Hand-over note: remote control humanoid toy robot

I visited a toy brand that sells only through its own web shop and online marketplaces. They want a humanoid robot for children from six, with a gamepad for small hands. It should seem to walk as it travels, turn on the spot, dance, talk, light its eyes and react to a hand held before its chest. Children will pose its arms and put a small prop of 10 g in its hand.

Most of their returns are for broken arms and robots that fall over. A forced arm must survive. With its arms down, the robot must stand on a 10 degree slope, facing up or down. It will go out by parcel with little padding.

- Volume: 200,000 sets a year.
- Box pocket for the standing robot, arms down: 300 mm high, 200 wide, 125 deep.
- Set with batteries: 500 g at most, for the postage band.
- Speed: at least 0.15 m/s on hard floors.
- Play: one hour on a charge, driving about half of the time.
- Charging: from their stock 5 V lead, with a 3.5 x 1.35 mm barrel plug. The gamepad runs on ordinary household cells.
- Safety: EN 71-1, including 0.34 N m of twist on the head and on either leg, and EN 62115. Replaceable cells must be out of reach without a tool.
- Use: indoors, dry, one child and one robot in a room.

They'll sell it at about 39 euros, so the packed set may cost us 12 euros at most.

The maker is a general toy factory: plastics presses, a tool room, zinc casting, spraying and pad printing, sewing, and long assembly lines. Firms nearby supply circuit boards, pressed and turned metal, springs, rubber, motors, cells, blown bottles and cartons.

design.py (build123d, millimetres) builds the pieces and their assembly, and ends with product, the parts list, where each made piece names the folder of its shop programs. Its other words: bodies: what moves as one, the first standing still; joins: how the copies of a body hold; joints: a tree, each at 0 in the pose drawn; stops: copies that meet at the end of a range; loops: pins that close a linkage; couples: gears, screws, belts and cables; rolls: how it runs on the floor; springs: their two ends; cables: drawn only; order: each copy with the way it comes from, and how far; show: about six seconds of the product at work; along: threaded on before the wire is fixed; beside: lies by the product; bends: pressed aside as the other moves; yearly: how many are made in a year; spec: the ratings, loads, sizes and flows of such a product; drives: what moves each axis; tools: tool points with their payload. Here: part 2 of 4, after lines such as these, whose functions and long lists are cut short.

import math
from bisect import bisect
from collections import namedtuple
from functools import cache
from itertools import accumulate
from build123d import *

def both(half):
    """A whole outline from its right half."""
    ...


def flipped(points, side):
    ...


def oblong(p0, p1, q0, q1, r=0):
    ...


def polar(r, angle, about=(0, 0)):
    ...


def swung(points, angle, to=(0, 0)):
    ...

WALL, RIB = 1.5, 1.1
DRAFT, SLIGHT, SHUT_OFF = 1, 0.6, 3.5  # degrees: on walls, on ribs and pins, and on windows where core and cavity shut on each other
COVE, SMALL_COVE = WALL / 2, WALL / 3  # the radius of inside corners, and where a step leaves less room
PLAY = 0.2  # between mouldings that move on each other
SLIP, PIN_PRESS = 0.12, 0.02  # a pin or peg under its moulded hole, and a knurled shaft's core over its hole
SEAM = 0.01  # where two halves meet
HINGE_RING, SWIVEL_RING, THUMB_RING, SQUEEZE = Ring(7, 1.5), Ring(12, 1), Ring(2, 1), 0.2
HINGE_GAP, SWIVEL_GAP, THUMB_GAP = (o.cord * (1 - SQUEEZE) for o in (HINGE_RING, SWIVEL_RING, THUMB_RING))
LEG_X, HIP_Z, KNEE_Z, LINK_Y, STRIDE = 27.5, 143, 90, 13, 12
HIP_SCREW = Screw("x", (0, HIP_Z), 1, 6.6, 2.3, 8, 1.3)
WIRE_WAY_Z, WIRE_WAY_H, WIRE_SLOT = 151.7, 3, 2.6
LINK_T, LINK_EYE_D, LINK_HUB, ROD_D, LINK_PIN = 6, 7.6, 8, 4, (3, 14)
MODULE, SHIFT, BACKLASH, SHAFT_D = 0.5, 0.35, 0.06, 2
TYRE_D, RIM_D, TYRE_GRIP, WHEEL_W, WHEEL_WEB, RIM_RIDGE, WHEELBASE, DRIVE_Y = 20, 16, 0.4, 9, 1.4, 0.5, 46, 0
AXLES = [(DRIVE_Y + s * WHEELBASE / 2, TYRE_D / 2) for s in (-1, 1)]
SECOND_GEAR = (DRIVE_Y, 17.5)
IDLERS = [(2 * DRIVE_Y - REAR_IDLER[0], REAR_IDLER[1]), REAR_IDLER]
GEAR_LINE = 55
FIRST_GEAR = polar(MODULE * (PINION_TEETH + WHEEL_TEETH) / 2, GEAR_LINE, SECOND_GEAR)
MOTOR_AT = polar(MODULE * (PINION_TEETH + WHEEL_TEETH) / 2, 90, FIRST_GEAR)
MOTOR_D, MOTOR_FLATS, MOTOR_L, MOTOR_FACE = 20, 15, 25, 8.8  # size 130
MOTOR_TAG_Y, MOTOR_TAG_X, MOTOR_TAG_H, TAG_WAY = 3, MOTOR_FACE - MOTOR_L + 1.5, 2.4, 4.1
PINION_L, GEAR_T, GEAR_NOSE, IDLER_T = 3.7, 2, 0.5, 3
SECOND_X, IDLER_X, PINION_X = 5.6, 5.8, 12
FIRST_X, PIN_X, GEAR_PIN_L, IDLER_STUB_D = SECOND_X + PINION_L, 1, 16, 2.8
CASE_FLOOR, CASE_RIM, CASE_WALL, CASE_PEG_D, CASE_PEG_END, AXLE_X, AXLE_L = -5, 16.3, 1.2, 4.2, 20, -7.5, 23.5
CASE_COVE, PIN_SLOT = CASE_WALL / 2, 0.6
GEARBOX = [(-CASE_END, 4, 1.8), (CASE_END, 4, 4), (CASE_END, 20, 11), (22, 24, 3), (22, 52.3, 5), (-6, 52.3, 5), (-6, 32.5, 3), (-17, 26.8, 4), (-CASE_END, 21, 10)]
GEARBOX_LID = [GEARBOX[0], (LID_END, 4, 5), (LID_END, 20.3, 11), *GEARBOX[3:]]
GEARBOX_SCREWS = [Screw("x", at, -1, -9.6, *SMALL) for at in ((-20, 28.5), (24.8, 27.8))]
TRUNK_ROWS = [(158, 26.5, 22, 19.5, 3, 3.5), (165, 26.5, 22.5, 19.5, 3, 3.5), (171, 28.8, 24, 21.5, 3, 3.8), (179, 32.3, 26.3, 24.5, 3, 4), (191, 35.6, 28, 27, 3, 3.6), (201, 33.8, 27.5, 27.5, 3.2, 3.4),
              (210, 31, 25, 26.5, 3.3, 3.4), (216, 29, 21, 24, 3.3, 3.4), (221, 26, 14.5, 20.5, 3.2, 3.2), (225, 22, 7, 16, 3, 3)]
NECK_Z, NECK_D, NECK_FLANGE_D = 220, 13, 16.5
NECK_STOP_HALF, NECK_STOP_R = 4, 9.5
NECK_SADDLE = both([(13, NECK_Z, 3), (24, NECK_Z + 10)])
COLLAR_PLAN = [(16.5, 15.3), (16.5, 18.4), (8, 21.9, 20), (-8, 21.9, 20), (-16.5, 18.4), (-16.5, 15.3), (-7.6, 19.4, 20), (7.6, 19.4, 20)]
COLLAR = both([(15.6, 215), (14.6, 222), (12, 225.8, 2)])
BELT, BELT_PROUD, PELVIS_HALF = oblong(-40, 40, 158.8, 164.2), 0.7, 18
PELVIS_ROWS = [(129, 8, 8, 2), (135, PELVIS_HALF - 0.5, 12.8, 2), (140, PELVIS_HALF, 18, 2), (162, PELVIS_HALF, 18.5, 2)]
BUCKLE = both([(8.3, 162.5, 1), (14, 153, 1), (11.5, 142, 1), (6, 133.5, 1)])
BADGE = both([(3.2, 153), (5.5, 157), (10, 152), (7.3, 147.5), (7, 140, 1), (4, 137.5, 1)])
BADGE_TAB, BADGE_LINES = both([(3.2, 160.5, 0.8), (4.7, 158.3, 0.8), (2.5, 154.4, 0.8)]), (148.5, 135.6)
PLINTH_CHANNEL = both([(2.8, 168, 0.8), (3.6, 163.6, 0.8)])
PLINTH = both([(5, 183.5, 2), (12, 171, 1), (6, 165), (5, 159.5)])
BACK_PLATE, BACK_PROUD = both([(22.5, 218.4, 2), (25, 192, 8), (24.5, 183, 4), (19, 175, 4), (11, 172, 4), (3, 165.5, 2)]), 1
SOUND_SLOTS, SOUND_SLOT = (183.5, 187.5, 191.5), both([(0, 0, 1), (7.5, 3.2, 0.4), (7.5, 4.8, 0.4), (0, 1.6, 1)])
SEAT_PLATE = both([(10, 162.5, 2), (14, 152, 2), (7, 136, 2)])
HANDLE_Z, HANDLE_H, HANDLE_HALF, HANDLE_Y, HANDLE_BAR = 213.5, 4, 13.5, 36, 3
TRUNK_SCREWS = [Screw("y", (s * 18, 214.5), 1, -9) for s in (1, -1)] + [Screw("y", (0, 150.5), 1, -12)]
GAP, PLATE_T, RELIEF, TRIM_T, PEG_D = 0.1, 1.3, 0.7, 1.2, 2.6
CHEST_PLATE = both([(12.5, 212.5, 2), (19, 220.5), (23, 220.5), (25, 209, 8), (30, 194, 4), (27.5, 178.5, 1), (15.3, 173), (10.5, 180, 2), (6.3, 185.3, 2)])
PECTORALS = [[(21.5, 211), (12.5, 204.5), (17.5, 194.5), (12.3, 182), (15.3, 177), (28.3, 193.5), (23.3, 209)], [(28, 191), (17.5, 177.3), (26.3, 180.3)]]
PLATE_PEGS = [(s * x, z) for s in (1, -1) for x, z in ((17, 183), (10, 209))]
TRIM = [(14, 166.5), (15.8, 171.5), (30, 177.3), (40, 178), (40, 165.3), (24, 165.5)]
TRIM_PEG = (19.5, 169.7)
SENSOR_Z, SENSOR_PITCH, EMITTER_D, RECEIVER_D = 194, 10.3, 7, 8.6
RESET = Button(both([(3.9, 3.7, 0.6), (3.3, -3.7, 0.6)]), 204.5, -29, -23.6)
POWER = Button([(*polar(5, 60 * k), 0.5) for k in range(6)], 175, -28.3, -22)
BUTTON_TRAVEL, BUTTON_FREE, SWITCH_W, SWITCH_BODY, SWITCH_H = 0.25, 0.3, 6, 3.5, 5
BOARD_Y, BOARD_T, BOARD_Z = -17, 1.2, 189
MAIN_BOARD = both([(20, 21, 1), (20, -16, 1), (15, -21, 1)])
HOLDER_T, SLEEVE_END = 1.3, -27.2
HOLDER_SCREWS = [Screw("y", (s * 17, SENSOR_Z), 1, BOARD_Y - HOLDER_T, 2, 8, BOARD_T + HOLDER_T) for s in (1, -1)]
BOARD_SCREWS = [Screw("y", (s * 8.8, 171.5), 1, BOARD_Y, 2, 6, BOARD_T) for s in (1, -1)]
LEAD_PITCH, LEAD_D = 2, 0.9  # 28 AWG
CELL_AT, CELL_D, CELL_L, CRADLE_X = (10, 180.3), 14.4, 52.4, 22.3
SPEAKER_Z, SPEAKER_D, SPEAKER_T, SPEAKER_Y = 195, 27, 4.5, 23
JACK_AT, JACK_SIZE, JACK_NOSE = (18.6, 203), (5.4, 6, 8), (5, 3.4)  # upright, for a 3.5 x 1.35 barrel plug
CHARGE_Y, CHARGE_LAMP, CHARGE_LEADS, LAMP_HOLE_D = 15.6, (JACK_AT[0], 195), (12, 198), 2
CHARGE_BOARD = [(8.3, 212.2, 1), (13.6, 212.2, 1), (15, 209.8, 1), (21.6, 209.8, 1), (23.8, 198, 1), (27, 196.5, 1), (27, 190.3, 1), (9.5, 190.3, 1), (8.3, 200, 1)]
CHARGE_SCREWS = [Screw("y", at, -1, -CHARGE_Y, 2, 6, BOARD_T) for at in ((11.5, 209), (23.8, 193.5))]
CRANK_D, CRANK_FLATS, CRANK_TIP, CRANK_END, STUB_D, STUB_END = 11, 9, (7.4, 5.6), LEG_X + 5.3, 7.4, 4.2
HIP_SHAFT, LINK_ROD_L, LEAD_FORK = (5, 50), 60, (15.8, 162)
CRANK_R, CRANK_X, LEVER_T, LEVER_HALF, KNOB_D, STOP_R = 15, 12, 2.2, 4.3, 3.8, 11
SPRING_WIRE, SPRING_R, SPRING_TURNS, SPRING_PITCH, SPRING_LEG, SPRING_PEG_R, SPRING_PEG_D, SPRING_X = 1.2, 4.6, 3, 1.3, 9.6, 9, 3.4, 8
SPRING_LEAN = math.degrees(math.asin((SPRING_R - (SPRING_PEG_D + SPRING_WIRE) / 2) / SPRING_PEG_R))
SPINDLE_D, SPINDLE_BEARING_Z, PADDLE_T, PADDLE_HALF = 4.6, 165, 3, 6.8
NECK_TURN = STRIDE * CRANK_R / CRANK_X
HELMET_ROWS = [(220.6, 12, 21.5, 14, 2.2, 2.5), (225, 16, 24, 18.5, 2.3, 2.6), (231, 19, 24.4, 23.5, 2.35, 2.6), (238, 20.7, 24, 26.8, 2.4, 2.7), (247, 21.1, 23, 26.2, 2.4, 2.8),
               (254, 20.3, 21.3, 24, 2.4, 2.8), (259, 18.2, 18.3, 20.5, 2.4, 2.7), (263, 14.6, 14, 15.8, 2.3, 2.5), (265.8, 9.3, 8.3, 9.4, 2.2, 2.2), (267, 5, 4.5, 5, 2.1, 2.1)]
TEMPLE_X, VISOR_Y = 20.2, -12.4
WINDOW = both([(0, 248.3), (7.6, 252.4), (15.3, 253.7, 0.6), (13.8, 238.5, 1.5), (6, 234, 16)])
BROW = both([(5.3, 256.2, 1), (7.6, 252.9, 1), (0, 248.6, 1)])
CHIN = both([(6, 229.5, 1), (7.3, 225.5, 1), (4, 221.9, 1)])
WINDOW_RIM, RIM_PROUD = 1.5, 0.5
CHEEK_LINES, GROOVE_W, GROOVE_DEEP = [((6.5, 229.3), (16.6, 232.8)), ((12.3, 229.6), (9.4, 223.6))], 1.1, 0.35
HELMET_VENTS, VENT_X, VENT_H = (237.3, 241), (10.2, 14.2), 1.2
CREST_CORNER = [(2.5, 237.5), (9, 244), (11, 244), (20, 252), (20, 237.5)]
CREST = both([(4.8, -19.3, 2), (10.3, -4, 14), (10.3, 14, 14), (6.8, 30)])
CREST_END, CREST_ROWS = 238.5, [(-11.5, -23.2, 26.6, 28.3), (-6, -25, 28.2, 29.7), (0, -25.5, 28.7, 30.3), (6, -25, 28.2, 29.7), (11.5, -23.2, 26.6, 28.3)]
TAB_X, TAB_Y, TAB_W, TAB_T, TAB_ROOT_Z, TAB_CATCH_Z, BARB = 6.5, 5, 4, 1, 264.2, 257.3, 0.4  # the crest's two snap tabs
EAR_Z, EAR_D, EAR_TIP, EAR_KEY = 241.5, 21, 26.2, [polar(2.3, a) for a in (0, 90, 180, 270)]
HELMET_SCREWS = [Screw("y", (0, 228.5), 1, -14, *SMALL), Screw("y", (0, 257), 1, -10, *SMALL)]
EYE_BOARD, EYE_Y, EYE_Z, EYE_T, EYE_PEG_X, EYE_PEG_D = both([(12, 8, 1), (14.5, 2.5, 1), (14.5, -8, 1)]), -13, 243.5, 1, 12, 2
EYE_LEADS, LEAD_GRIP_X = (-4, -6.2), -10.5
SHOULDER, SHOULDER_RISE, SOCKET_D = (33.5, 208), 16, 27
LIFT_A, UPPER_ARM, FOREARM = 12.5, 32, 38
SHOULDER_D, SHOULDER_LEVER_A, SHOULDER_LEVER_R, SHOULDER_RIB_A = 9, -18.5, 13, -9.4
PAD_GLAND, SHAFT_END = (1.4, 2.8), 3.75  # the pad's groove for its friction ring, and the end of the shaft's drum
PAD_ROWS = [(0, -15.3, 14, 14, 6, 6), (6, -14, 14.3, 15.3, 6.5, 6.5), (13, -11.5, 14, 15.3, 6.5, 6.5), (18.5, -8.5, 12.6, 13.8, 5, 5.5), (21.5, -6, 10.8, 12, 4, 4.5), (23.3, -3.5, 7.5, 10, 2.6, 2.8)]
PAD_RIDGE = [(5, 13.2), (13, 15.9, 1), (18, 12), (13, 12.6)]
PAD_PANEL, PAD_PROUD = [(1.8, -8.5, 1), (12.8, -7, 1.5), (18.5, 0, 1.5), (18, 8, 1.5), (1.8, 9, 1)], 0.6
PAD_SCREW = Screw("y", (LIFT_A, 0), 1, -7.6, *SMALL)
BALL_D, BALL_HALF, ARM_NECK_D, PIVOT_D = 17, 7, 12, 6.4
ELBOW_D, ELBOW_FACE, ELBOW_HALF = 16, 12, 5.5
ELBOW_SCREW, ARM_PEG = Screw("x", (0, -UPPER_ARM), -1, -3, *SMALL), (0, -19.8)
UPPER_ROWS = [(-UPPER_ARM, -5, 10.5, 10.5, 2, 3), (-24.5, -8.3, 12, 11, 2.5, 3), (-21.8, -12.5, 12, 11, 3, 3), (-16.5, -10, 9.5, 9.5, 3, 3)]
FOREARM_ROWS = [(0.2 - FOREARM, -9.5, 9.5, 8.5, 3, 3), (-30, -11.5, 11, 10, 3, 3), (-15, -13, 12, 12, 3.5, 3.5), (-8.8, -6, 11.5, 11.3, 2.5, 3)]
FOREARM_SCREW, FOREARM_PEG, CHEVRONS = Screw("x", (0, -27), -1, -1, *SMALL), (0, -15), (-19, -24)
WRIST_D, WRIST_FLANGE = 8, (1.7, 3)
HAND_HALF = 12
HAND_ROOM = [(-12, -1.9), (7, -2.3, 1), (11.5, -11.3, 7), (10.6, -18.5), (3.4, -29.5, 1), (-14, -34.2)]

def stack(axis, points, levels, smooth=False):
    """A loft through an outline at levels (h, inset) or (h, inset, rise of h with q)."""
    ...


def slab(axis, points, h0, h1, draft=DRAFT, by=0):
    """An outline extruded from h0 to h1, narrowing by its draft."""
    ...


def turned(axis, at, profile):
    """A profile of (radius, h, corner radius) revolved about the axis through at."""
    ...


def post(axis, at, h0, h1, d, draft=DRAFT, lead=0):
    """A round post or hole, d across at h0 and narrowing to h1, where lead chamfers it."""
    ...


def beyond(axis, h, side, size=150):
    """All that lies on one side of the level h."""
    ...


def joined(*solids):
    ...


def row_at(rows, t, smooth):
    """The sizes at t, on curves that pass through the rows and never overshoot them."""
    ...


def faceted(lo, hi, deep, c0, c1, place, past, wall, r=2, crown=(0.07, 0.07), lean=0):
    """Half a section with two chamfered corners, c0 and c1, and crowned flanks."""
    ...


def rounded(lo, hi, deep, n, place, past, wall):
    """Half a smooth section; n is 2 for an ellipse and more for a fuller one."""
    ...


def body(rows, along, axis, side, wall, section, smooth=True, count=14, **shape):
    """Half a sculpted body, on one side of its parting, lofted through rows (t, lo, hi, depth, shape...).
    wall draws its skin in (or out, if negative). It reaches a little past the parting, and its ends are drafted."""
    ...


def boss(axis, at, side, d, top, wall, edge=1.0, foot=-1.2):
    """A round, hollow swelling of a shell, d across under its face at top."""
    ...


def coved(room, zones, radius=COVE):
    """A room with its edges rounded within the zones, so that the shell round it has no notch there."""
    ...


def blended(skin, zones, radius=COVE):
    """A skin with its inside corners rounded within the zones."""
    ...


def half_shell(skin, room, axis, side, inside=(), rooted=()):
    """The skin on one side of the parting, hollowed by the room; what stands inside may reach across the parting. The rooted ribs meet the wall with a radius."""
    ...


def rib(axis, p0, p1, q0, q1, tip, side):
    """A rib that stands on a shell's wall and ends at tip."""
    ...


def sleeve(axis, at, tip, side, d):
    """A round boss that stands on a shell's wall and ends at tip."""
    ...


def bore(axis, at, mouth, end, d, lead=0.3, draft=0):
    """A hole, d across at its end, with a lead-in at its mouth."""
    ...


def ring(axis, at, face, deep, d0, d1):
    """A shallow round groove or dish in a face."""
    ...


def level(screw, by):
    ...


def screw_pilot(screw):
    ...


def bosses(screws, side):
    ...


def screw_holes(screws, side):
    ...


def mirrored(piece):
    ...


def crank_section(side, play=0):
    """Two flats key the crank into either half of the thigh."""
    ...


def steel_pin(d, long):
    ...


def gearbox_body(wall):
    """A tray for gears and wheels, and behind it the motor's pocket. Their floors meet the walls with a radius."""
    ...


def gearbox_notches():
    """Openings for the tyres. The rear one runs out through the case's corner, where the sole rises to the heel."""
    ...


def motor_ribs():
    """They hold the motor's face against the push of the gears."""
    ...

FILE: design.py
def tag_way(less=0):
    """A slot along the roof, open to the case's mouth: the motor slides in with its capacitor and leads on its tags."""
    y, z = MOTOR_AT
    return slab("x", oblong(y - TAG_WAY, y + TAG_WAY, z + 6.4, z + 12), MOTOR_FACE - MOTOR_L - 2, CASE_RIM + 1, -SHUT_OFF, less)


def make_gearbox_case():
    pins = [(SECOND_GEAR, SECOND_X), (FIRST_GEAR, FIRST_X)]
    posts = [post("x", SECOND_GEAR, SECOND_X - 0.15, -7, 4.4, -SLIGHT), post("x", FIRST_GEAR, -7, FIRST_X - 0.15, 4.7, SLIGHT, 0.5)]  # the second gear's teeth pass over the chamfer
    for s, at in zip((1, -1), IDLERS):  # a braced post
        posts += [post("x", at, IDLER_X - 0.15, -7, 4.1, -SLIGHT), slab("x", swung(oblong(-RIB / 2, RIB / 2, -14.5, 0), s * 22, at), IDLER_X - 1, -7, -SLIGHT)]
    room = coved(gearbox_body(CASE_WALL).cut(*posts), posts, CASE_COVE)
    inside = [*(post("x", at, IDLER_X - 0.2, IDLER_X + IDLER_T, IDLER_STUB_D, SLIGHT, 0.2) for at in IDLERS), *(post("x", at, -WHEEL_W / 2 - 0.15, -7, 5) for at in AXLES), *motor_ribs()]
    back = MOTOR_FACE - MOTOR_L
    with BuildPart() as part:
        add(gearbox_body(0).cut(room.cut(*inside)))
        add([turned("x", at, [(0, -5.6), (2.4, -5.6), (CASE_PEG_D / 2, 0.3 - CASE_PEG_END), (CASE_PEG_D / 2 - 0.3, -CASE_PEG_END), (0, -CASE_PEG_END)]) for at in AXLES])
        ears = [post("x", s.at, level(s, 0), level(s, s.floor), 8).cut(gearbox_body(CASE_WALL / 2)) for s in GEARBOX_SCREWS]
        add(ears)
        add(gearbox_notches() + [post("x", s.at, 7, 11, s.d + 0.3, 0) for s in GEARBOX_SCREWS], mode=Mode.SUBTRACT)
        add([hole for at, x in pins for hole in (bore("x", at, x - 0.15, PIN_X, SHAFT_D, 0.1, SLIGHT), post("x", at, CASE_FLOOR - 2, PIN_X - 1.1, 2.3))], mode=Mode.SUBTRACT)
        add([post("x", at, CASE_FLOOR - 2, IDLER_X - 2.5, 2.2, SLIGHT) for at in IDLERS], mode=Mode.SUBTRACT)
        add([bore("x", at, -WHEEL_W / 2 - 0.15, AXLE_X - 0.15, SHAFT_D + SLIP) for at in AXLES] + [post("x", at, -CASE_PEG_END - 1, AXLE_X - 1.5, 2, 0.5) for at in AXLES], mode=Mode.SUBTRACT)
        add([post("x", MOTOR_AT, back + 1, back - 3, 10.4, 0), tag_way()], mode=Mode.SUBTRACT)
    return part.part


def pin_slot(mouth):
    """The second gear's pin locates the lid. The first gear's lies in this slot, which points at it, so that both go in whatever the shrinkage."""
    long, wide = (SHAFT_D + PIN_SLOT) / 2, SHAFT_D / 2 + SEAM
    slot = swung(oblong(-long, long, -wide, wide, 0.9), GEAR_LINE, FIRST_GEAR)
    return stack("x", slot, [(mouth - 0.2, -0.35), (mouth + 0.15, -0.02), (PIN_X + GEAR_PIN_L + 0.15, 0)])


def make_gearbox_lid():
    face, roof, (y, z) = CASE_RIM + CASE_WALL, max(corner[1] for corner in GEARBOX), MOTOR_AT
    hubs = [(FIRST_GEAR, FIRST_X + PINION_L + GEAR_T + GEAR_NOSE), (SECOND_GEAR, SECOND_X + PINION_L + GEAR_T + GEAR_NOSE), *((at, IDLER_X + IDLER_T) for at in AXLES)]
    keepers = [((DRIVE_Y + s * 15, 16), IDLER_X + IDLER_T + 0.15) for s in (1, -1)] + [((y + s * 6, z + 3.5), MOTOR_FACE) for s in (1, -1)]
    with BuildPart() as part:
        add([slab("x", GEARBOX_LID, CASE_RIM, face), *(post("x", s.at, CASE_RIM, face, 7.2) for s in GEARBOX_SCREWS)])
        add([post("x", at, face - 0.5, x + 0.15, {FIRST_GEAR: 4.5 + PIN_SLOT, SECOND_GEAR: 4.1}.get(at, 4.5), SLIGHT) for at, x in hubs] + [post("x", at, face - 0.5, x, 2.2) for at, x in keepers])
        add([post("x", s.at, face - 0.5, level(s, 0), 4.3, SLIGHT) for s in GEARBOX_SCREWS] + [post("x", at, face - 0.5, CASE_PEG_END, CASE_PEG_D, 0, 0.3) for at in AXLES])
        add([post("x", FIRST_GEAR, face - 0.5, face + 0.8, 4.4 + PIN_SLOT), post("x", SECOND_GEAR, face - 0.5, face + 0.8, 4.4)])
        add(slab("x", oblong(y - 10, y + 10, roof - CASE_WALL - 0.1, roof - 0.1), face - 0.5, MOTOR_FACE, SLIGHT) & tag_way(PLAY))  # shuts the tags' slot over the gears
        add([screw_pilot(s) for s in GEARBOX_SCREWS] + [post("x", MOTOR_AT, 15, 20, 3, 0)], mode=Mode.SUBTRACT)
        add([bore("x", at, x + 0.15, 0.15 + (AXLE_X + AXLE_L if at in AXLES else PIN_X + GEAR_PIN_L), SHAFT_D + (SLIP if at in AXLES else 0), 0.1, SLIGHT) for at, x in hubs[1:]], mode=Mode.SUBTRACT)
        add(pin_slot(hubs[0][1] + 0.15), mode=Mode.SUBTRACT)
    return part.part


def make_motor():
    """The can of a size 130 motor, with two solder tags on its upper flat; its face is z = 0."""
    with BuildPart() as part:
        with BuildSketch():
            Circle(MOTOR_D / 2)
            Rectangle(MOTOR_D + 1, MOTOR_FLATS, mode=Mode.INTERSECT)
        extrude(amount=-MOTOR_L)
        fillet(part.faces().sort_by(Axis.Z)[0].edges(), 0.5)
        add([post("z", (0, 0), -1, 1.6, 6, 0), post("z", (0, 0), -1, -MOTOR_L - 2, 10, 0)])
        with Locations(*[(s * MOTOR_TAG_Y, MOTOR_FLATS / 2, MOTOR_TAG_X - MOTOR_FACE) for s in (1, -1)]):
            Box(1.6, 2 * MOTOR_TAG_H, 0.4)
        add(post("z", (0, 0), 2, -MOTOR_L, SHAFT_D + 0.06, 0), mode=Mode.SUBTRACT)
        add(post("z", (0, 0), -1.5, 3 - MOTOR_L, 12.6, 0), mode=Mode.SUBTRACT)
    return part.part


def make_motor_rotor():
    with BuildPart() as part:
        add([post("z", (0, 0), 0.1 - MOTOR_L, 9.5, SHAFT_D, 0, 0.2), post("z", (0, 0), -1.6, 3.1 - MOTOR_L, 12, 0)])
    return part.part


# ---------------------------------------------------------------- Trunk
def smooth_half(rows, side, wall):
    return body([(z, -w, w, (front, back)[side > 0], n[side > 0]) for z, w, front, back, *n in rows], "z", "y", side, wall, rounded, count=18)


@cache
def trunk_loft(side, wall):
    return smooth_half(TRUNK_ROWS, side, wall)


def trunk_skin(side, wall, proud, points, draft=DRAFT):
    """A panel that follows the trunk, and stands so far proud of it."""
    return trunk_loft(side, wall - proud) & slab("y", points, -0.6 * side, 40 * side, draft, wall)


def trunk_depth(x, z, side=-1):
    """How far the chest, or the back, stands from the seam."""
    w, front, back, *fullness = row_at(TRUNK_ROWS, z, True)
    n = fullness[side > 0]
    return (front, back)[side > 0] * (1 - abs(x / w) ** n) ** (1 / n)


def shoulder_place(side):
    """The shoulder's frame: x along its axis."""
    return Pos(side * SHOULDER[0], 0, SHOULDER[1]) * Rot(0, -side * SHOULDER_RISE, 0)


def raised(points, side, high, at, rise, wall=0, foot=8):
    """A panel on trunk or helmet, whose face stands so high at z = at and leans by rise."""
    face = lambda h: side * (h - wall - rise * at)
    return stack("y", points, [(side * foot, wall - 0.04 * (high - foot)), (face(high - 0.7), wall, side * rise), (face(high), wall + 0.6, side * rise)])


def sunk(points, side, high, at, rise, deep):
    """A recess in such a panel."""
    return stack("y", points, [(side * (high + h - rise * at), by, side * rise) for h, by in ((0.2, -0.1), (-deep, 0.25))])


@cache
def trunk_body(side, wall):
    pelvis = [(z, -w, w, deep, c, c) for z, w, deep, c in PELVIS_ROWS]
    r, face = SOCKET_D / 2 - wall, -0.6 - wall
    socket = lambda s: turned("x", (0, 0), [(0, -8 * s), (r - 1, -8 * s), (r, (face - 1.5) * s), (r - 1.2, (face - 0.15) * s), (6.2, face * s), (0, face * s)])
    parts = [trunk_loft(side, wall).cut(slab("y", NECK_SADDLE, -2 * side, 40 * side, -DRAFT, -wall)),
             body(pelvis, "z", "y", side, wall, faceted, smooth=False, r=1.5, crown=(0.015, 0.015)), *(shoulder_place(s) * socket(s) for s in (1, -1))]
    if side < 0:
        parts.append(raised(BUCKLE, side, 24, 153, 0.14, wall))
    else:
        parts += [trunk_skin(side, wall, BACK_PROUD, BACK_PLATE, SLIGHT), raised(SEAT_PLATE, side, 22, 153, 0.2, wall)]
    return joined(*parts) if wall else joined(*parts).fuse(trunk_skin(side, 0, BELT_PROUD, BELT, 1.5), *trunk_ornaments(side))


def trunk_ornaments(side):
    """In front the badge and the power button's plinth; behind, the collar."""
    if side > 0:
        return [slab("z", COLLAR_PLAN, 216, 227, 1.5) & slab("y", COLLAR, 12, 30, 2)]
    return [raised(BADGE, side, 25, 153, 0.14, foot=21.3), raised(BADGE_TAB, side, 25, 153, 0.14, foot=22.8),
            raised(PLINTH, side, 27, POWER.z, 0.19, foot=21.5).cut(sunk(PLINTH_CHANNEL, side, 27, POWER.z, 0.19, 0.7))]


def trunk_notches():
    """Half of each lies in either shell: the bearings of neck, shoulders, hips and spindle, the neck's stops, and the ways for the motors' leads."""
    pairs = [(shoulder_place(s) * post("x", (0, 0), s * (SHOULDER_RIB_A - 2), s, SHOULDER_D + PLAY, 0), post("x", (0, HIP_Z), s * (CRANK_X + 0.5), s * (PELVIS_HALF + 1), CRANK_D + PLAY, 0),
              slab("x", oblong(-3, 3, WIRE_WAY_Z - WIRE_WAY_H / 2, WIRE_WAY_Z + WIRE_WAY_H / 2, 1), s * 15.6, s * (PELVIS_HALF + 1), 0)) for s in (1, -1)]
    neck = post("z", (0, 0), NECK_Z - 3, NECK_Z + 1, NECK_D + 2 * PLAY, 0)
    stops = slab("z", both([(NECK_STOP_HALF + SEAM, NECK_STOP_R + 0.5), (NECK_STOP_HALF + 0.1, 0), (NECK_STOP_HALF + SEAM, -NECK_STOP_R - 0.5)]), NECK_Z - 3, NECK_Z + 1, 0)
    return [*pairs[0], *pairs[1], neck.fuse(stops), post("z", (0, 0), SPINDLE_BEARING_Z - 2, SPINDLE_BEARING_Z + 2, SPINDLE_D + PLAY, 0)]


def trunk_room(side):
    """It is rounded where the walls meet at the waist and beside the neck."""
    floor = TRUNK_ROWS[0][0] + WALL
    zones = [*(oblong(s * (PELVIS_HALF - 1), s * 40, floor, floor + 0.6) for s in (1, -1)), oblong(-20, 20, NECK_Z - 2, NECK_Z + 5)]
    return coved(trunk_body(side, WALL), [slab("y", zone, 3 * side, 25 * side, 0) for zone in zones])


def trunk_ribs(side):
    """The bearings of spindle and shoulders, and the cell's cradles."""
    ribs = [rib("y", -5, 5, SPINDLE_BEARING_Z - RIB / 2, SPINDLE_BEARING_Z + RIB / 2, SEAM, side)]
    for s in (1, -1):
        ribs += [shoulder_place(s) * rib("y", s * (SHOULDER_RIB_A - RIB / 2), s * (SHOULDER_RIB_A + RIB / 2), -6.5, 6.5, SEAM, side),
                 rib("y", s * (CRADLE_X - RIB / 2), s * (CRADLE_X + RIB / 2), CELL_AT[1] - 5.5, CELL_AT[1] + 5.5, CELL_AT[0] + side * (0.5 if side > 0 else 4), side)]
    return ribs


def hip_bearings(side):
    inner, floor, top = CRANK_X + LEVER_T / 2 + PLAY, PELVIS_ROWS[0][0], WIRE_WAY_Z - WIRE_WAY_H / 2
    bearing = [(inner, floor), (PELVIS_HALF + 1, floor), (PELVIS_HALF + 1, HIP_Z - 6.6), (inner + 1.3, HIP_Z - 6.6, COVE), (inner + 1.3, top), (inner, top)]
    return [slab("y", flipped(bearing, s), SEAM, 45 * side, -SLIGHT) for s in (1, -1)]


def winding_rib(s):
    """It winds the hip spring up as the shells close. Under it, it meets the sloping wall with a radius."""
    tip, low, high = SPRING_R - SPRING_WIRE / 2, HIP_Z - 8.6, HIP_Z - 7.2
    section = [(tip, low), (tip, high), (-30, high + 0.35), (-30, low - 4.4), (-7.3, low - 4.4), (-10, low - 0.15, COVE)]
    return rib("y", s * STUB_END, s * (CRANK_X - 0.8), low - 5, high + 1, tip, -1) & slab("x", section, 0, 20 * s, 0)


def hip_stops(side):
    stop = LEVER_HALF / math.cos(math.radians(STRIDE)) + STOP_R * math.tan(math.radians(STRIDE))
    return [rib("y", s * (CRANK_X - 2), s * (PELVIS_HALF + 1), HIP_Z + STOP_R - 1.3, HIP_Z + STOP_R, side * stop, side) for s in (1, -1)]


def cell_room():
    return post("x", CELL_AT, -CELL_L / 2, CELL_L / 2, CELL_D + PLAY, 0)


def button_way(button):
    return slab("y", swung(button.outline, 0, (0, button.z)), button.seat + 1, -35, 0, -0.15)


def sensor_window():
    side, middle = EMITTER_D / 2 + 0.65, RECEIVER_D / 2 + 1.15
    half = [(3.5, middle, 5), (6.5, side, 1), (SENSOR_PITCH + side, side, side), (SENSOR_PITCH + side, -side, side), (6.5, -side, 1), (3.5, -middle, 5)]
    return swung(both(half), 0, (0, SENSOR_Z))


def peg_holes(side, *more):
    """For the waist trims, and for what more is pegged to the shell."""
    return [post("y", at, side * (trunk_depth(*at, side) - 3.3), side * 35, PEG_D + SLIP, 0) for at in (*both([TRIM_PEG]), *more)]


def make_trunk_front():
    inside = [slab("y", swung(b.outline, 0, (0, b.z)), b.seat - BUTTON_FREE, -35, -DRAFT, -1.2) for b in (RESET, POWER)]
    keepers = []
    for s in (1, -1):  # a rib keeps the hip spring's coil on its stub
        inside += [winding_rib(s), rib("y", s * (STUB_END - 0.09), s * (STUB_END + 0.99), HIP_Z - 8, HIP_Z - 5.5, SEAM, -1)]
        keepers.append(slab("y", flipped(oblong(STUB_END - 0.1, STUB_END + 1, HIP_Z - 6.5, HIP_Z + 5.4, 0.45), s), SEAM, -45, -SLIGHT))
    face = CRANK_X + LEVER_T / 2 + PLAY
    room = coved(trunk_room(-1).cut(*hip_bearings(-1)), [slab("y", oblong(s * (face - 0.5), s * (face + 0.2), HIP_Z - 10, HIP_Z + 7), -3, -30, 0) for s in (1, -1)])
    room = coved(room.cut(*keepers), [keeper & beyond("y", -2, -1) for keeper in keepers], SMALL_COVE)
    lines = [sunk(oblong(-half, half, z - 0.5, z + 0.5), -1, high, 153, 0.14, 0.4) for z, half, high in zip(BADGE_LINES, (10, 5), (25, 24))]
    with BuildPart() as part:
        add(half_shell(trunk_body(-1, 0), room, "y", -1, inside, trunk_ribs(-1) + hip_stops(-1) + bosses(TRUNK_SCREWS + HOLDER_SCREWS + BOARD_SCREWS, -1)))
        add(trunk_notches() + screw_holes(TRUNK_SCREWS + HOLDER_SCREWS + BOARD_SCREWS, -1) + [cell_room(), post("x", (0, HIP_Z), -7, 7, STUB_D + 0.4, 0)], mode=Mode.SUBTRACT)
        add([button_way(RESET), button_way(POWER), slab("y", sensor_window(), -22, -35, 0), *peg_holes(-1, *PLATE_PEGS), *lines], mode=Mode.SUBTRACT)
    return part.part


def handle_loop():
    return slab("z", oblong(HANDLE_BAR - HANDLE_HALF, HANDLE_HALF - HANDLE_BAR, 15, HANDLE_Y - HANDLE_BAR, 2.5), HANDLE_Z - HANDLE_H / 2 - 0.6, 240, -DRAFT)


def rod_hole(s):
    return post("x", (LINK_Y, HIP_Z), s * 12.8, s * 40, ROD_D - PIN_PRESS, 0)


def lead_fork(s):
    """It holds a motor's leads clear of the crank, and takes a pull on them."""
    x, z = LEAD_FORK
    slot = [(x - LEAD_D - 0.5, -2.6), (x - LEAD_D + 0.05, -1.6), (x - LEAD_D + 0.08, LEAD_D / 2), (x + LEAD_D - 0.08, LEAD_D / 2), (x + LEAD_D - 0.05, -1.6), (x + LEAD_D + 0.5, -2.6)]
    return rib("y", s * (x - 2.6), s * (x + 2.6), z - RIB / 2, z + RIB / 2, -2.4, 1).cut(slab("z", flipped(slot, s), z - 2, z + 2, 0))


def make_trunk_rear():
    speaker, r = (0, SPEAKER_Z), SPEAKER_D / 2
    inside = hip_bearings(1) + hip_stops(1) + bosses(TRUNK_SCREWS + CHARGE_SCREWS, 1) + [lead_fork(1), lead_fork(-1)]
    seat = turned("y", speaker, [(r - 0.77, SPEAKER_Y - 2), (r + 1.15, SPEAKER_Y - 2), (r + 1.35, 35), (r - 1, 35)])
    inside += [rib("y", s * (CELL_L / 2 + PLAY), s * 36, CELL_AT[1] - RIB / 2, CELL_AT[1] + RIB / 2, CELL_AT[0] + 2, 1) for s in (1, -1)]
    grip = stack("y", oblong(-HANDLE_HALF, HANDLE_HALF, HANDLE_Z - HANDLE_H / 2, HANDLE_Z + HANDLE_H / 2, 1), [(22, -0.2), (HANDLE_Y - 1.2, 0), (HANDLE_Y, 0.7)]).cut(handle_loop())
    with BuildPart() as part:
        add(half_shell(trunk_body(1, 0).fuse(*grip.solids()), trunk_room(1), "y", 1, inside, [*trunk_ribs(1), seat]))
        add(trunk_notches() + screw_holes(TRUNK_SCREWS + CHARGE_SCREWS, 1) + [cell_room(), rod_hole(1), rod_hole(-1), *peg_holes(1)], mode=Mode.SUBTRACT)
        add(post("y", speaker, SPEAKER_Y, SPEAKER_Y - 2.5, SPEAKER_D + PLAY, -DRAFT), mode=Mode.SUBTRACT)
        add([post("y", JACK_AT, 22, 35, JACK_NOSE[0] + 0.4, 0), post("y", CHARGE_LAMP, 22, 35, LAMP_HOLE_D, 0)], mode=Mode.SUBTRACT)
        add([slab("y", swung(SOUND_SLOT, 0, (0, z)), 24, 35, 0) for z in SOUND_SLOTS], mode=Mode.SUBTRACT)
    return part.part


def make_chest_plate():
    panels = [slab("y", flipped(p, s), -12, -40, SLIGHT, -0.15) for p in PECTORALS for s in (1, -1)]
    relief = trunk_loft(-1, -GAP - PLATE_T - RELIEF)
    pegs = [post("y", at, -trunk_depth(*at) - 3, 2.6 - trunk_depth(*at), PEG_D, 0, 0.4) for at in PLATE_PEGS]
    with BuildPart() as part:
        add(trunk_loft(-1, -GAP - PLATE_T) & slab("y", CHEST_PLATE, -5, -40, 0))
        add([relief & p for p in panels])
        add(trunk_loft(-1, -GAP).cut(*pegs), mode=Mode.SUBTRACT)
        add([button_way(RESET), *(post("y", (x, SENSOR_Z), -24, -35, d, 0) for x, d in ((-SENSOR_PITCH, EMITTER_D), (0, RECEIVER_D), (SENSOR_PITCH, EMITTER_D)))], mode=Mode.SUBTRACT)
        add(slab("y", swung(RESET.outline, 0, (0, RESET.z)), -26, -31, -10, -0.6).cut(trunk_loft(-1, 0.35 - GAP - PLATE_T)), mode=Mode.SUBTRACT)
        add([turned("y", (0, SENSOR_Z), [(0, -28.8), (RECEIVER_D / 2 - 0.1, -28.8), (RECEIVER_D / 2 + 0.9, -29.8), (0, -29.8)])], mode=Mode.SUBTRACT)
    return part.part


@cache
def waist_trim(side):
    """It ends at the trunk's seam, so that the back comes off with its own trims."""
    deep = trunk_depth(*TRIM_PEG, side)
    with BuildPart() as part:
        add(trunk_loft(side, -GAP - TRIM_T) & slab("y", TRIM, side * GAP, side * 35, SLIGHT))
        add(trunk_loft(side, -GAP).cut(post("y", TRIM_PEG, side * (deep + 3), side * (deep - 2.4), PEG_D, 0, 0.4)), mode=Mode.SUBTRACT)
    return part.part


def make_left_trim_front():
    return waist_trim(-1)


def make_left_trim_rear():
    return waist_trim(1)


def make_right_trim_front():
    return mirrored(waist_trim(-1))


def make_right_trim_rear():
    return mirrored(waist_trim(1))

def chest_button(button):
    """A cup whose stem lies on its switch. Its flange stands free of the wall, so that no tolerance can hold the switch down."""
    shape, tip = swung(button.outline, 0, (0, button.z)), BOARD_Y - SWITCH_H
    with BuildPart() as part:
        add([stack("y", shape, [(button.seat + 0.5, 0), (button.face + 0.4, 0.06), (button.face, 0.4)]), slab("y", shape, button.seat, button.seat + 1, 0, -1)])
        add(slab("y", shape, button.seat + 1.2, button.face + 1.3, DRAFT, 1.05), mode=Mode.SUBTRACT)
        add(post("y", (0, button.z), button.face + 0.8, tip, 2.2))
    return part.part


def make_reset_button():
    return chest_button(RESET)


def make_power_button():
    return chest_button(POWER)


def make_sensor_holder():
    """Three black sleeves keep the emitters' light from the receiver."""
    sleeves = [((-SENSOR_PITCH, SENSOR_Z), EMITTER_D - 1), ((0, SENSOR_Z), RECEIVER_D - 0.3), ((SENSOR_PITCH, SENSOR_Z), EMITTER_D - 1)]
    with BuildPart() as part:
        add(slab("y", oblong(-20, 20, SENSOR_Z - 5.8, SENSOR_Z + 5.8, 3), BOARD_Y, BOARD_Y - HOLDER_T))
        add([post("y", at, BOARD_Y - 1, SLEEVE_END, d + 2.1, SLIGHT) for at, d in sleeves])
        add([post("y", at, BOARD_Y + 1, SLEEVE_END - 1, d + 0.1, SLIGHT) for at, d in sleeves] + [post("y", s.at, -15, -20, s.d + 0.3, 0) for s in HOLDER_SCREWS], mode=Mode.SUBTRACT)
        add(bore("y", (0, SENSOR_Z), BOARD_Y, BOARD_Y - 1, RECEIVER_D - 1, 0.9), mode=Mode.SUBTRACT)  # clears the receiver's solder
    return part.part


def fork(reach):
    """A lever that ends in a slot for one of the rocker's knobs; it points along +q."""
    slot = KNOB_D / 2 + 0.15
    return [(LEVER_HALF, 0), (LEVER_HALF, reach + 2.6, 0.8), (slot, reach + 2.6, 0.3), (slot, reach - 2.8, 1.2), (-slot, reach - 2.8, 1.2), (-slot, reach + 2.6, 0.3), (-LEVER_HALF, reach + 2.6, 0.8), (-LEVER_HALF, 0)]


def crank_bore():
    d, long = HIP_SHAFT
    return bore("x", (0, HIP_Z), STUB_END, long / 2 + PLAY, d + SLIP, 0.1, 0.5)


def make_hip_crank():
    """Its fork works the rocker. The steel hip shaft runs on through the pelvis wall into the thigh, and takes a sideways pull on the leg."""
    hip, inner, outer = (0, HIP_Z), CRANK_X - LEVER_T / 2, CRANK_X + LEVER_T / 2
    with BuildPart() as part:
        add([slab("x", swung(fork(CRANK_R), 0, hip), inner, outer, 0), post("x", hip, inner, outer, CRANK_D + 2, 0)])
        add([post("x", hip, CRANK_X, STUB_END, STUB_D + 0.16, SLIGHT), post("x", hip, CRANK_X, PELVIS_HALF + 0.7, CRANK_D + 0.08, SLIGHT)])
        add([slab("x", crank_section(-1), PELVIS_HALF, LEG_X - PLAY, SLIGHT), stack("x", crank_section(1), [(LEG_X - 1, 0), (CRANK_END - 0.4, 0.07), (CRANK_END, 0.4)])])
        add(post("x", (0, HIP_Z + SPRING_PEG_R), CRANK_X, STUB_END + 0.6, SPRING_PEG_D + 0.08, SLIGHT, 0.3))
        add([crank_bore(), bore("x", hip, CRANK_END, HIP_SHAFT[1] / 2, 0.72 * HIP_SCREW.d, 0.15, SLIGHT)], mode=Mode.SUBTRACT)
    return part.part


def make_link_rod():
    """Knurled where it lies in the left wall of the pelvis."""
    return steel_pin(ROD_D, LINK_ROD_L)


def spring_path():
    """From the tip that lies on the crank's peg, round the stub, to the tip on the shell's rib; x = 0 at mid coil."""
    turn = 360 * SPRING_TURNS + SPRING_LEAN
    long = SPRING_PITCH * turn / 360
    start, heading = Vector(long / 2, *polar(SPRING_R, SPRING_LEAN)), Vector(0, *polar(1, SPRING_LEAN - 90))
    return start - heading * SPRING_LEG, heading, turn, Vector(-long / 2, SPRING_R, -SPRING_LEG)


def make_hip_spring():
    """Both springs urge their legs the same way; through the rocker they centre them while the feet glide."""
    tip, heading, turn, end = spring_path()
    r, half = SPRING_WIRE / 2, tip.X + SPRING_WIRE / 2
    with BuildPart() as part:
        add(turned("x", (0, 0), oblong(SPRING_R - r - 0.01, SPRING_R + r + 0.01, -half - 0.01, half + 0.01)))
        add([Solid.make_cylinder(r, SPRING_LEG, Plane(tip, z_dir=heading)), Solid.make_cylinder(r, SPRING_LEG, Plane(end))])
    return part.part


def shoulder_knob():
    return (shoulder_place(1) * Pos(SHOULDER_LEVER_A, 0, -SHOULDER_LEVER_R)).position


def make_rocker():
    """An upright spindle: its lower arms join the hips, its upper arms swing the shoulders, and its paddle turns the head."""
    low, knob, eye = HIP_Z + CRANK_R, shoulder_knob(), HELMET_SCREWS[0].at[1]
    r, z, half = SPINDLE_D / 2, SPINDLE_BEARING_Z, RIB / 2 + 0.15
    collar = lambda a, b: [(r, a), (3.6, a + 0.05), (3.6, b - 0.05), (r, b)]
    web = lambda points: stack("y", points, [(-PADDLE_T / 2, 0.1), (0, 0), (PADDLE_T / 2, 0.1)])
    with BuildPart() as part:
        add(turned("z", (0, 0), [(0, z - 3), (r - 1, z - 3), *collar(z - half - 1.2, z - half), *collar(z + half, z + half + 1.2), (r - 1, z + 3), (0, z + 3)]))
        add([web(both([(3, z - 1.3), (4, low + 2.8, 2), (CRANK_X - 2.6, low + 0.9), (CRANK_X - 2.6, low - 0.9), (1, low - 2.4)])),
             web(both([(3, z + 1.3), (3.6, z + 4, 2), (3.8, knob.Z - 4.8, 5), (knob.X - 4, knob.Z - 0.9), (knob.X - 4, knob.Z + 0.9), (3.7, knob.Z + 6, 6), (3.7, eye - 6.3, 1.5),
                       (PADDLE_HALF, eye - 4, 2), (PADDLE_HALF, eye + 5.5, 4)]))])
        for x, at in ((CRANK_X, low), (knob.X, knob.Z)):
            add([turned("x", (0, at), [(0, s * 1), (1.35, s * 1), (1.35, s * (x - 1.3)), (KNOB_D / 2 + 0.52, s * x, KNOB_D / 2), (0.9, s * (x + 1.6)), (0, s * (x + 1.6))]) for s in (1, -1)])
        add(post("y", (0, eye), -2, 2, 2 * HELMET_SCREWS[0].d + 2.75, 0), mode=Mode.SUBTRACT)
    return part.part


def shoulder_bore():
    return post("x", (0, 0), SHOULDER_LEVER_A - 3, 5, SHOULDER_D - 3, SLIGHT)


def make_shoulder_shaft():
    """Its lever points down. The pad's ring grips its drum and slips all round, so that a forced arm can't strain the rocker."""
    r, a, drum = SHOULDER_D / 2, SHOULDER_LEVER_A, SWIVEL_RING.bore / 2
    collar = [(r, -3.6), (6, -3.55), (6, -2.3), (r, -2.25)]
    end = [(r, PAD_GLAND[0] + 0.1), (drum, PAD_GLAND[0] + 0.15), (drum, SHAFT_END - 0.5), (drum - 0.3, SHAFT_END - 0.1), (2, SHAFT_END), (0, SHAFT_END)]
    with BuildPart() as part:
        add(turned("x", (0, 0), [(0, a - 1.5), (r, a - 1.45), *collar, *end]))
        add(slab("x", swung(fork(SHOULDER_LEVER_R), 180), a - 2, a + 2, 0) & slab("z", oblong(a - 1.35, a + 1.35, -LEVER_HALF - 0.1, LEVER_HALF + 0.1), 0, -20, SLIGHT))
        add(shoulder_bore(), mode=Mode.SUBTRACT)
    return part.part


def board(points, thick, holes):
    with BuildPart() as part:
        add(slab("z", points, 0, thick, 0))
        with Locations(*[(x, y, thick) for x, y in holes]):
            Hole(1.1)
    return part.part


def make_main_board():
    """Its top faces the chest."""
    return board(MAIN_BOARD, BOARD_T, [(s.at[0], s.at[1] - BOARD_Z) for s in HOLDER_SCREWS + BOARD_SCREWS])


def on_charge_board(x, z, *radius):
    return x - JACK_AT[0], JACK_AT[1] - z, *radius


def make_charge_board():
    """Its top faces the back. Its two screws take the push of the charging plug."""
    return board([on_charge_board(*corner) for corner in CHARGE_BOARD], BOARD_T, [on_charge_board(*s.at) for s in CHARGE_SCREWS])


# ---------------------------------------------------------------- Head
@cache
def helmet_loft(side, wall):
    return smooth_half(HELMET_ROWS, side, wall)


def neck_stop(side, low):
    """A lug whose flanks meet those of the trunk's notch, so that a twist of the head doesn't reach the rocker."""
    c, s = polar(1, NECK_TURN)
    flank = lambda y: ((NECK_STOP_HALF - y * s) / c, side * y)
    return slab("z", both([flank(4.5), flank(NECK_STOP_R)]), low, HELMET_ROWS[0][0] + 1, 0)


@cache
def helmet_body(side, wall):
    temples = slab("y", oblong(-TEMPLE_X, TEMPLE_X, 200, 280), -3 * side, 40 * side, DRAFT, wall - 0.05)
    parts = [helmet_loft(side, wall) & temples, post("z", (0, 0), NECK_Z - WALL - 1.5 - wall, NECK_Z + 3, NECK_D - 2 * wall, 0)]
    if not wall:
        top = NECK_Z - WALL - PLAY - 0.1
        parts.append(turned("z", (0, 0), [(0, top), (NECK_FLANGE_D / 2, top - 0.1), (NECK_FLANGE_D / 2, top - 1.3), (4, top - 1.4), (0, top - 1.4)]))
        parts.append(neck_stop(side, top - 0.6))
        if side < 0:
            parts.append(helmet_loft(side, -RIM_PROUD) & slab("y", WINDOW, -8, -35, 3, -WINDOW_RIM - 0.6))
            parts += [raised(BROW, side, 22.9, 253, -0.25, foot=19), raised(CHIN, side, 24.9, 225, 0.1, foot=20)]
    return joined(*parts)


def ear_holes():
    return [slab("x", swung(EAR_KEY, 0, (0, EAR_Z)), s * 17, s * 23, 0, -0.05) for s in (1, -1)]


def helmet_half(side, inside):
    """Two shelves in each half hold the rocker's paddle, and grip the eyes' leads between them."""
    eye, half = HELMET_SCREWS[0].at[1], (PADDLE_T + SLIP) / 2
    slots = [oblong(-PADDLE_HALF - PLAY, PADDLE_HALF + PLAY, -half, half), oblong(LEAD_GRIP_X - 1.1, LEAD_GRIP_X + 1.1, -0.36, 0.36)]
    shelves = [rib("y", s * (2.6 if side > 0 else 4.6), s * 25, eye - RIB / 2, eye + RIB / 2, SEAM, side).cut(*(slab("z", slot, eye - 2, eye + 2, 0) for slot in slots)) for s in (1, -1)]
    shell = half_shell(helmet_body(side, 0), helmet_body(side, WALL), "y", side, inside + bosses(HELMET_SCREWS, side), shelves)
    shell = blended(shell, [post("z", (0, 0), NECK_Z, NECK_Z + 1, NECK_D + PLAY, 0).cut(neck_stop(side, NECK_Z - 1))])
    return shell.cut(*screw_holes(HELMET_SCREWS, side), *ear_holes())


def stroke(a, b, wide):
    """The outline of a line from a to b."""
    return swung(oblong(0, math.dist(a, b), -wide / 2, wide / 2, 0.4 * wide), math.degrees(math.atan2(b[1] - a[1], b[0] - a[0])), a)


def make_helmet_front():
    lines = [slab("y", flipped(stroke(*ends, GROOVE_W), s), -7, -30, -SLIGHT).cut(helmet_loft(-1, GROOVE_DEEP)) for ends in CHEEK_LINES for s in (1, -1)]
    with BuildPart() as part:
        add(helmet_half(-1, []))
        add([slab("y", WINDOW, -10, -35, 0), *lines], mode=Mode.SUBTRACT)
        add(stack("y", BROW, [(-22.5 - 0.25 * 253, 1.9, 0.25), (-23.5 - 0.25 * 253, 1.7, 0.25)]), mode=Mode.SUBTRACT)
    return part.part


def crest_holes():
    slot = oblong(TAB_X - TAB_T - BARB - PLAY, TAB_X + BARB + 2 * PLAY, TAB_Y - TAB_W / 2 - PLAY, TAB_Y + TAB_W / 2 + PLAY)
    return [slab("z", flipped(slot, s), TAB_ROOT_Z - 0.5, 275, -SLIGHT) for s in (1, -1)]


def make_helmet_rear():
    """Two ribs back the eye board, and the crest's tabs catch under two more."""
    ribs = [rib("y", s * 8, s * 9.1, EYE_Z - 6, EYE_Z - 1, EYE_Y + EYE_T + GAP, 1) for s in (1, -1)]
    ribs += [rib("y", s * (TAB_X + 0.1), s * (TAB_X + 1.8), TAB_CATCH_Z, 270, TAB_Y - TAB_W / 2 - 1.2, 1) for s in (1, -1)]
    with BuildPart() as part:
        add(helmet_half(1, ribs))
        add(crest_holes(), mode=Mode.SUBTRACT)
        add([slab("y", flipped(oblong(*VENT_X, z - VENT_H / 2, z + VENT_H / 2, 0.5), s), 15, 35, 0) for z in HELMET_VENTS for s in (1, -1)], mode=Mode.SUBTRACT)
    return part.part


def make_visor():
    """It lies in the window from inside, on flanges at brow and chin; two posts carry the eye board."""
    posts = [sleeve("y", (s * EYE_PEG_X, EYE_Z), EYE_Y, -1, 3.2) for s in (1, -1)]
    with BuildPart() as part:
        add(helmet_loft(-1, 0.6) & slab("y", WINDOW, VISOR_Y, -35, 0, 0.12))
        add(helmet_loft(-1, WALL + GAP) & slab("y", WINDOW, VISOR_Y - 0.5, -35, 0, -1.1) & slab("y", oblong(-10, 10, 220, 270), -5, -40, 0))
        add(helmet_loft(-1, WALL + 1.5).cut(*posts), mode=Mode.SUBTRACT)
        add([post("y", (s * EYE_PEG_X, EYE_Z), EYE_Y - 1, EYE_Y + EYE_T + 1, EYE_PEG_D, 0, 0.3) for s in (1, -1)])
    return part.part


@cache
def helmet_crown(wall):
    return joined(*(helmet_loft(s, wall).cut(beyond("y", SEAM, -s)) for s in (1, -1)))


def crest_tab(s):
    """Its barb holds on a ramp of 60 degrees, so that the crest can be prised off the screw that it hides."""
    tip, x, z = TAB_CATCH_Z - 1.7, TAB_X + 0.1 + BARB, TAB_CATCH_Z - 0.3
    blade = slab("z", flipped(oblong(TAB_X - TAB_T, TAB_X, TAB_Y - TAB_W / 2, TAB_Y + TAB_W / 2), s), tip, 268, -SLIGHT, 0.03)
    barb = [(TAB_X - 0.3, z + (BARB + 0.4) * math.tan(math.radians(30))), (x, z), (x, z - 0.3), (TAB_X - 0.3, tip + 0.1)]
    root = oblong(TAB_X - 0.3, x + 0.05, TAB_ROOT_Z, 268)
    return blade.fuse(*(slab("y", flipped(p, s), TAB_Y - half, TAB_Y + half, 0) for p, half in ((barb, TAB_W / 2 - 0.3), (root, TAB_W / 2 - 0.2))))


def crest_corners(more=0):
    return [slab("y", flipped(CREST_CORNER, s), 15, 40, 0, -more) for s in (1, -1)]


def make_crest():
    dome = Pos(0, 0, CREST_END - 1) * body([(x, front, back, high + 1, 2.58) for x, front, back, high in CREST_ROWS], "x", "z", 1, 0, rounded, count=7)
    with BuildPart() as part:
        add(dome & slab("z", CREST, CREST_END, 275, 0))
        add([helmet_crown(-GAP).cut(crest_tab(1), crest_tab(-1)), slab("z", oblong(-20, 20, -30, -5), 230, 254, 0), *crest_corners()], mode=Mode.SUBTRACT)
        add([crest_tab(s).cut(beyond("z", TAB_ROOT_Z - 1, 1)) for s in (1, -1)])
    return part.part


def make_ear():
    """A stepped cone with four ribs and a knob. Its square stem lies in the helmet's seam, with a head inside the wall."""
    back, r, inner = TEMPLE_X + 0.03, EAR_D / 2, TEMPLE_X - WALL - 0.12
    steps = [(r, 0.15), (r, 1.1), (8.7, 1.5), (8.3, 2.1), (5.9, 2.6), (5.4, 3.3), (2.8, 3.6), (2.7, 4), (1.95, 4.1)]
    ribs = stack("x", oblong(8, r - 0.3, -0.9, 0.9), [(back + 0.9, 0), (back + 1.9, 0.35)])
    with BuildPart() as part:
        add(turned("x", (0, 0), [(0, back), (2.4, back), *((p, back + h) for p, h in steps), (1.9, EAR_TIP, 1.2), (0, EAR_TIP)]))
        add([slab("x", EAR_KEY, back + 1, inner - 0.5, 0), turned("x", (0, 0), [(0, inner - 1.3), (1, inner - 1.3), (3.2, inner - 1.25), (3.2, inner - 0.04), (1, inner), (0, inner)])])
        add([ribs.rotate(Axis.X, 90 * k) for k in range(4)])
    return part.part


def make_eye_board():
    return board(EYE_BOARD, EYE_T, [(s * EYE_PEG_X, 0) for s in (1, -1)])


# ---------------------------------------------------------------- Arms
@cache
def pad_body(side, wall):
    pad = lambda w: body(PAD_ROWS, "x", "y", side, w, faceted, count=9, r=5, crown=(0.12, 0.12))
    if wall:
        return pad(wall)
    return pad(0).fuse(stack("y", PAD_RIDGE, [(-0.7 * side, 0), (3 * side, 0.2), (8 * side, 1.1)]), pad(-PAD_PROUD) & slab("y", PAD_PANEL, 11 * side, 17 * side, 6, -0.4))


def arm_ball(wall):
    r, half = BALL_D / 2 - wall, BALL_HALF - wall
    return turned("y", (0, 0), [(0, -half), (3.5, -half), (r - 0.4, 0.12 - half), (r, 0.5 - half), (r, half - 0.5), (r - 0.4, half - 0.12), (3.5, half), (0, half)])


def gland(axis, low, high, bore_before, bore_after, reach=3):
    """A split bore with a groove from low to high, which squeezes a swivel ring onto its drum."""
    r = SWIVEL_RING.bore / 2 + SWIVEL_GAP
    before, after = (bore_before + PLAY) / 2, (bore_after + PLAY) / 2
    return turned(axis, (0, 0), [(0, low - reach), (before, low - reach), (before, low - 0.04), (r, low), (r, high), (after, high + 0.04), (after, high + 1.5), (0, high + 1.5)])


def pad_gland():
    return gland("x", *PAD_GLAND, SHOULDER_D, SWIVEL_RING.bore)


def pad_notches():
    """The slot in which the arm lifts, whose ends are its stops, and the seat on the shoulder shaft."""
    half, r = BALL_HALF + PLAY, ARM_NECK_D / 2 + 0.02
    return [slab("z", oblong(LIFT_A - r, 40, -half, half, r), -1, -25, 0), slab("x", oblong(-half - 0.05, half + 0.05, -20, r, r), LIFT_A + 1, 30, 0), pad_gland()]


@cache
def pad_half(side):
    """A ring on the rear half's boss presses the arm's head against the front half's cheek."""
    pivot = (LIFT_A, 0)
    if side > 0:
        cheek = sleeve("y", pivot, BALL_HALF + HINGE_GAP, side, 10.6)
    else:
        cheek = turned("y", pivot, [(4.7, -6), (5.8, -6), (5.95, -20), (4.55, -20)]).cut(Pos(LIFT_A, 0, 0) * arm_ball(-SEAM))
    with BuildPart() as part:
        add(half_shell(pad_body(side, 0), pad_body(side, WALL).fuse(*pad_notches()[:2]), "y", side, [*bosses([PAD_SCREW], side), cheek, rib("y", 0.8, SHAFT_END, -8, 8, SEAM, side)]))
        add(screw_holes([PAD_SCREW], side) + [pad_gland()], mode=Mode.SUBTRACT)
    return part.part


def make_left_pad_front():
    return pad_half(-1)


def make_left_pad_rear():
    return pad_half(1)


def make_right_pad_front():
    return mirrored(pad_half(-1))


def make_right_pad_rear():
    return mirrored(pad_half(1))


@cache
def upper_arm_body(side, wall):
    return joined(body(UPPER_ROWS, "z", "x", side, wall, faceted, smooth=False, r=1.5), arm_ball(wall), post("z", (0, 0), -3, -19.3, ARM_NECK_D - 2 * wall, 0),
                  boss("x", (0, -UPPER_ARM), side, ELBOW_D, ELBOW_FACE + 0.1 * wall, wall, foot=-0.7))


def upper_arm_notches(side):
    """The fork for the forearm's tongue, and the eye for the pad's boss."""
    r = ELBOW_D / 2 + 0.35
    gap = swung([(r, r, r), (r, -0.5), (14, -0.5), (14, -12), (-14, -12), (-14, r)], 0, (0, -UPPER_ARM))
    return [slab("x", gap, -10 * side, side * (ELBOW_HALF + (SEAM if side > 0 else PLAY)), 0), post("y", (0, 0), -9, 9, PIVOT_D + 0.4, 0)]


def peg_and_socket(at, side):
    """A peg in the outer half that enters a socket in the inner one."""
    if side > 0:
        return sleeve("x", at, SEAM, side, 3.2).fuse(post("x", at, 1, -2.5, 2, 0, 0.3))
    return sleeve("x", at, SEAM, side, 4.1).cut(bore("x", at, SEAM, -8, 2 + SLIP, 0.1))


@cache
def upper_arm_half(side):
    """A ring on the inner half's boss presses the forearm's tongue against the outer half."""
    elbow = (0, -UPPER_ARM)
    hub = sleeve("x", elbow, level(ELBOW_SCREW, -1.1), side, PIVOT_D) if side > 0 else sleeve("x", elbow, -ELBOW_HALF - HINGE_GAP, side, 10.4)
    inside = [*bosses([ELBOW_SCREW], side), peg_and_socket(ARM_PEG, side), hub]
    with BuildPart() as part:
        add(half_shell(upper_arm_body(side, 0), upper_arm_body(side, WALL).fuse(*upper_arm_notches(side)), "x", side, inside))
        add(screw_holes([ELBOW_SCREW], side) + [ring("x", elbow, side * ELBOW_FACE, side * 0.4, 8.4, 10.4)], mode=Mode.SUBTRACT)
    return part.part


def make_left_upper_arm_outer():
    return upper_arm_half(1)


def make_left_upper_arm_inner():
    return upper_arm_half(-1)


def make_right_upper_arm_outer():
    return mirrored(upper_arm_half(1))


def make_right_upper_arm_inner():
    return mirrored(upper_arm_half(-1))


@cache
def forearm_body(side, wall):
    """The heel behind the tongue stops the elbow when it is straight."""
    r = ELBOW_D / 2
    heel = [(r, -13)] if wall else [(r, -0.05), (10.3, -0.05), (10.3, -13)]
    tongue = slab("x", [(-r, r, r), (r, r, r), *heel, (-5, -13), (-r, -4, r)], -0.7 * side, side * (ELBOW_HALF - wall), by=wall)
    parts = [body(FOREARM_ROWS, "z", "x", side, wall, faceted, smooth=False, r=1.5), tongue]
    if side > 0 and not wall:
        slope = (FOREARM_ROWS[2][3] - FOREARM_ROWS[1][3]) / (FOREARM_ROWS[2][0] - FOREARM_ROWS[1][0])
        face = FOREARM_ROWS[2][3] - slope * FOREARM_ROWS[2][0]
        parts += [stack("x", both([(0, z - 1.5), (5.5, z + 2), (5.5, z - 0.8), (0, z - 4.3)]), [(face - 0.5, -0.2, slope), (face + 0.5, 0.2, slope)]) for z in CHEVRONS]
    return joined(*parts)


def forearm_notches():
    return [gland("z", WRIST_FLANGE[0] - FOREARM, WRIST_FLANGE[1] + SLIP - FOREARM, WRIST_D, WRIST_D)]


@cache
def forearm_half(side):
    inside = [*bosses([FOREARM_SCREW], side), peg_and_socket(FOREARM_PEG, side), rib("x", -15, 15, 1 - FOREARM, WRIST_FLANGE[1] + SLIP + RIB - FOREARM, SEAM, side)]
    with BuildPart() as part:
        add(half_shell(forearm_body(side, 0), forearm_body(side, WALL), "x", side, inside))
        add(screw_holes([FOREARM_SCREW], side) + forearm_notches() + [bore("x", (0, 0), side * ELBOW_HALF, side * 3, PIVOT_D + 0.3, 0.15)], mode=Mode.SUBTRACT)
    return part.part


def make_left_forearm_outer():
    return forearm_half(1)


def make_left_forearm_inner():
    return forearm_half(-1)


def make_right_forearm_outer():
    return mirrored(forearm_half(1))


def make_right_forearm_inner():
    return mirrored(forearm_half(-1))


def hand_width(wall):
    """The hand's width, drafted from the fingertips to its back."""
    half = HAND_HALF - wall
    return slab("z", [(-20, -half - 0.4), (8, 0.2 - half, 3), (16, 3.8 - half), (16, half - 3.8), (8, half - 0.2, 3), (-20, half + 0.4)], 5, -45, 0)


def wrist_stub(side):
    """Hand and palm each carry half of it; the forearm's ring grips its flange."""
    r, (low, high) = WRIST_D / 2, WRIST_FLANGE
    stub = turned("z", (0, 0), [(0, -1.2), (r, -1.2), (r, low), (SWIVEL_RING.bore / 2, low + 0.14), (SWIVEL_RING.bore / 2, high - 0.04), (r, high), (r, high + 1.2), (0, high + 1.2)])
    return stub.cut(beyond("x", SEAM, -side))


def wrist_bore():
    return post("z", (0, 0), -3, 6, WRIST_D - 3, 0)


def hand_room(wall):
    return slab("y", HAND_ROOM, -20, 20, 0, wall - WALL) & hand_width(wall)
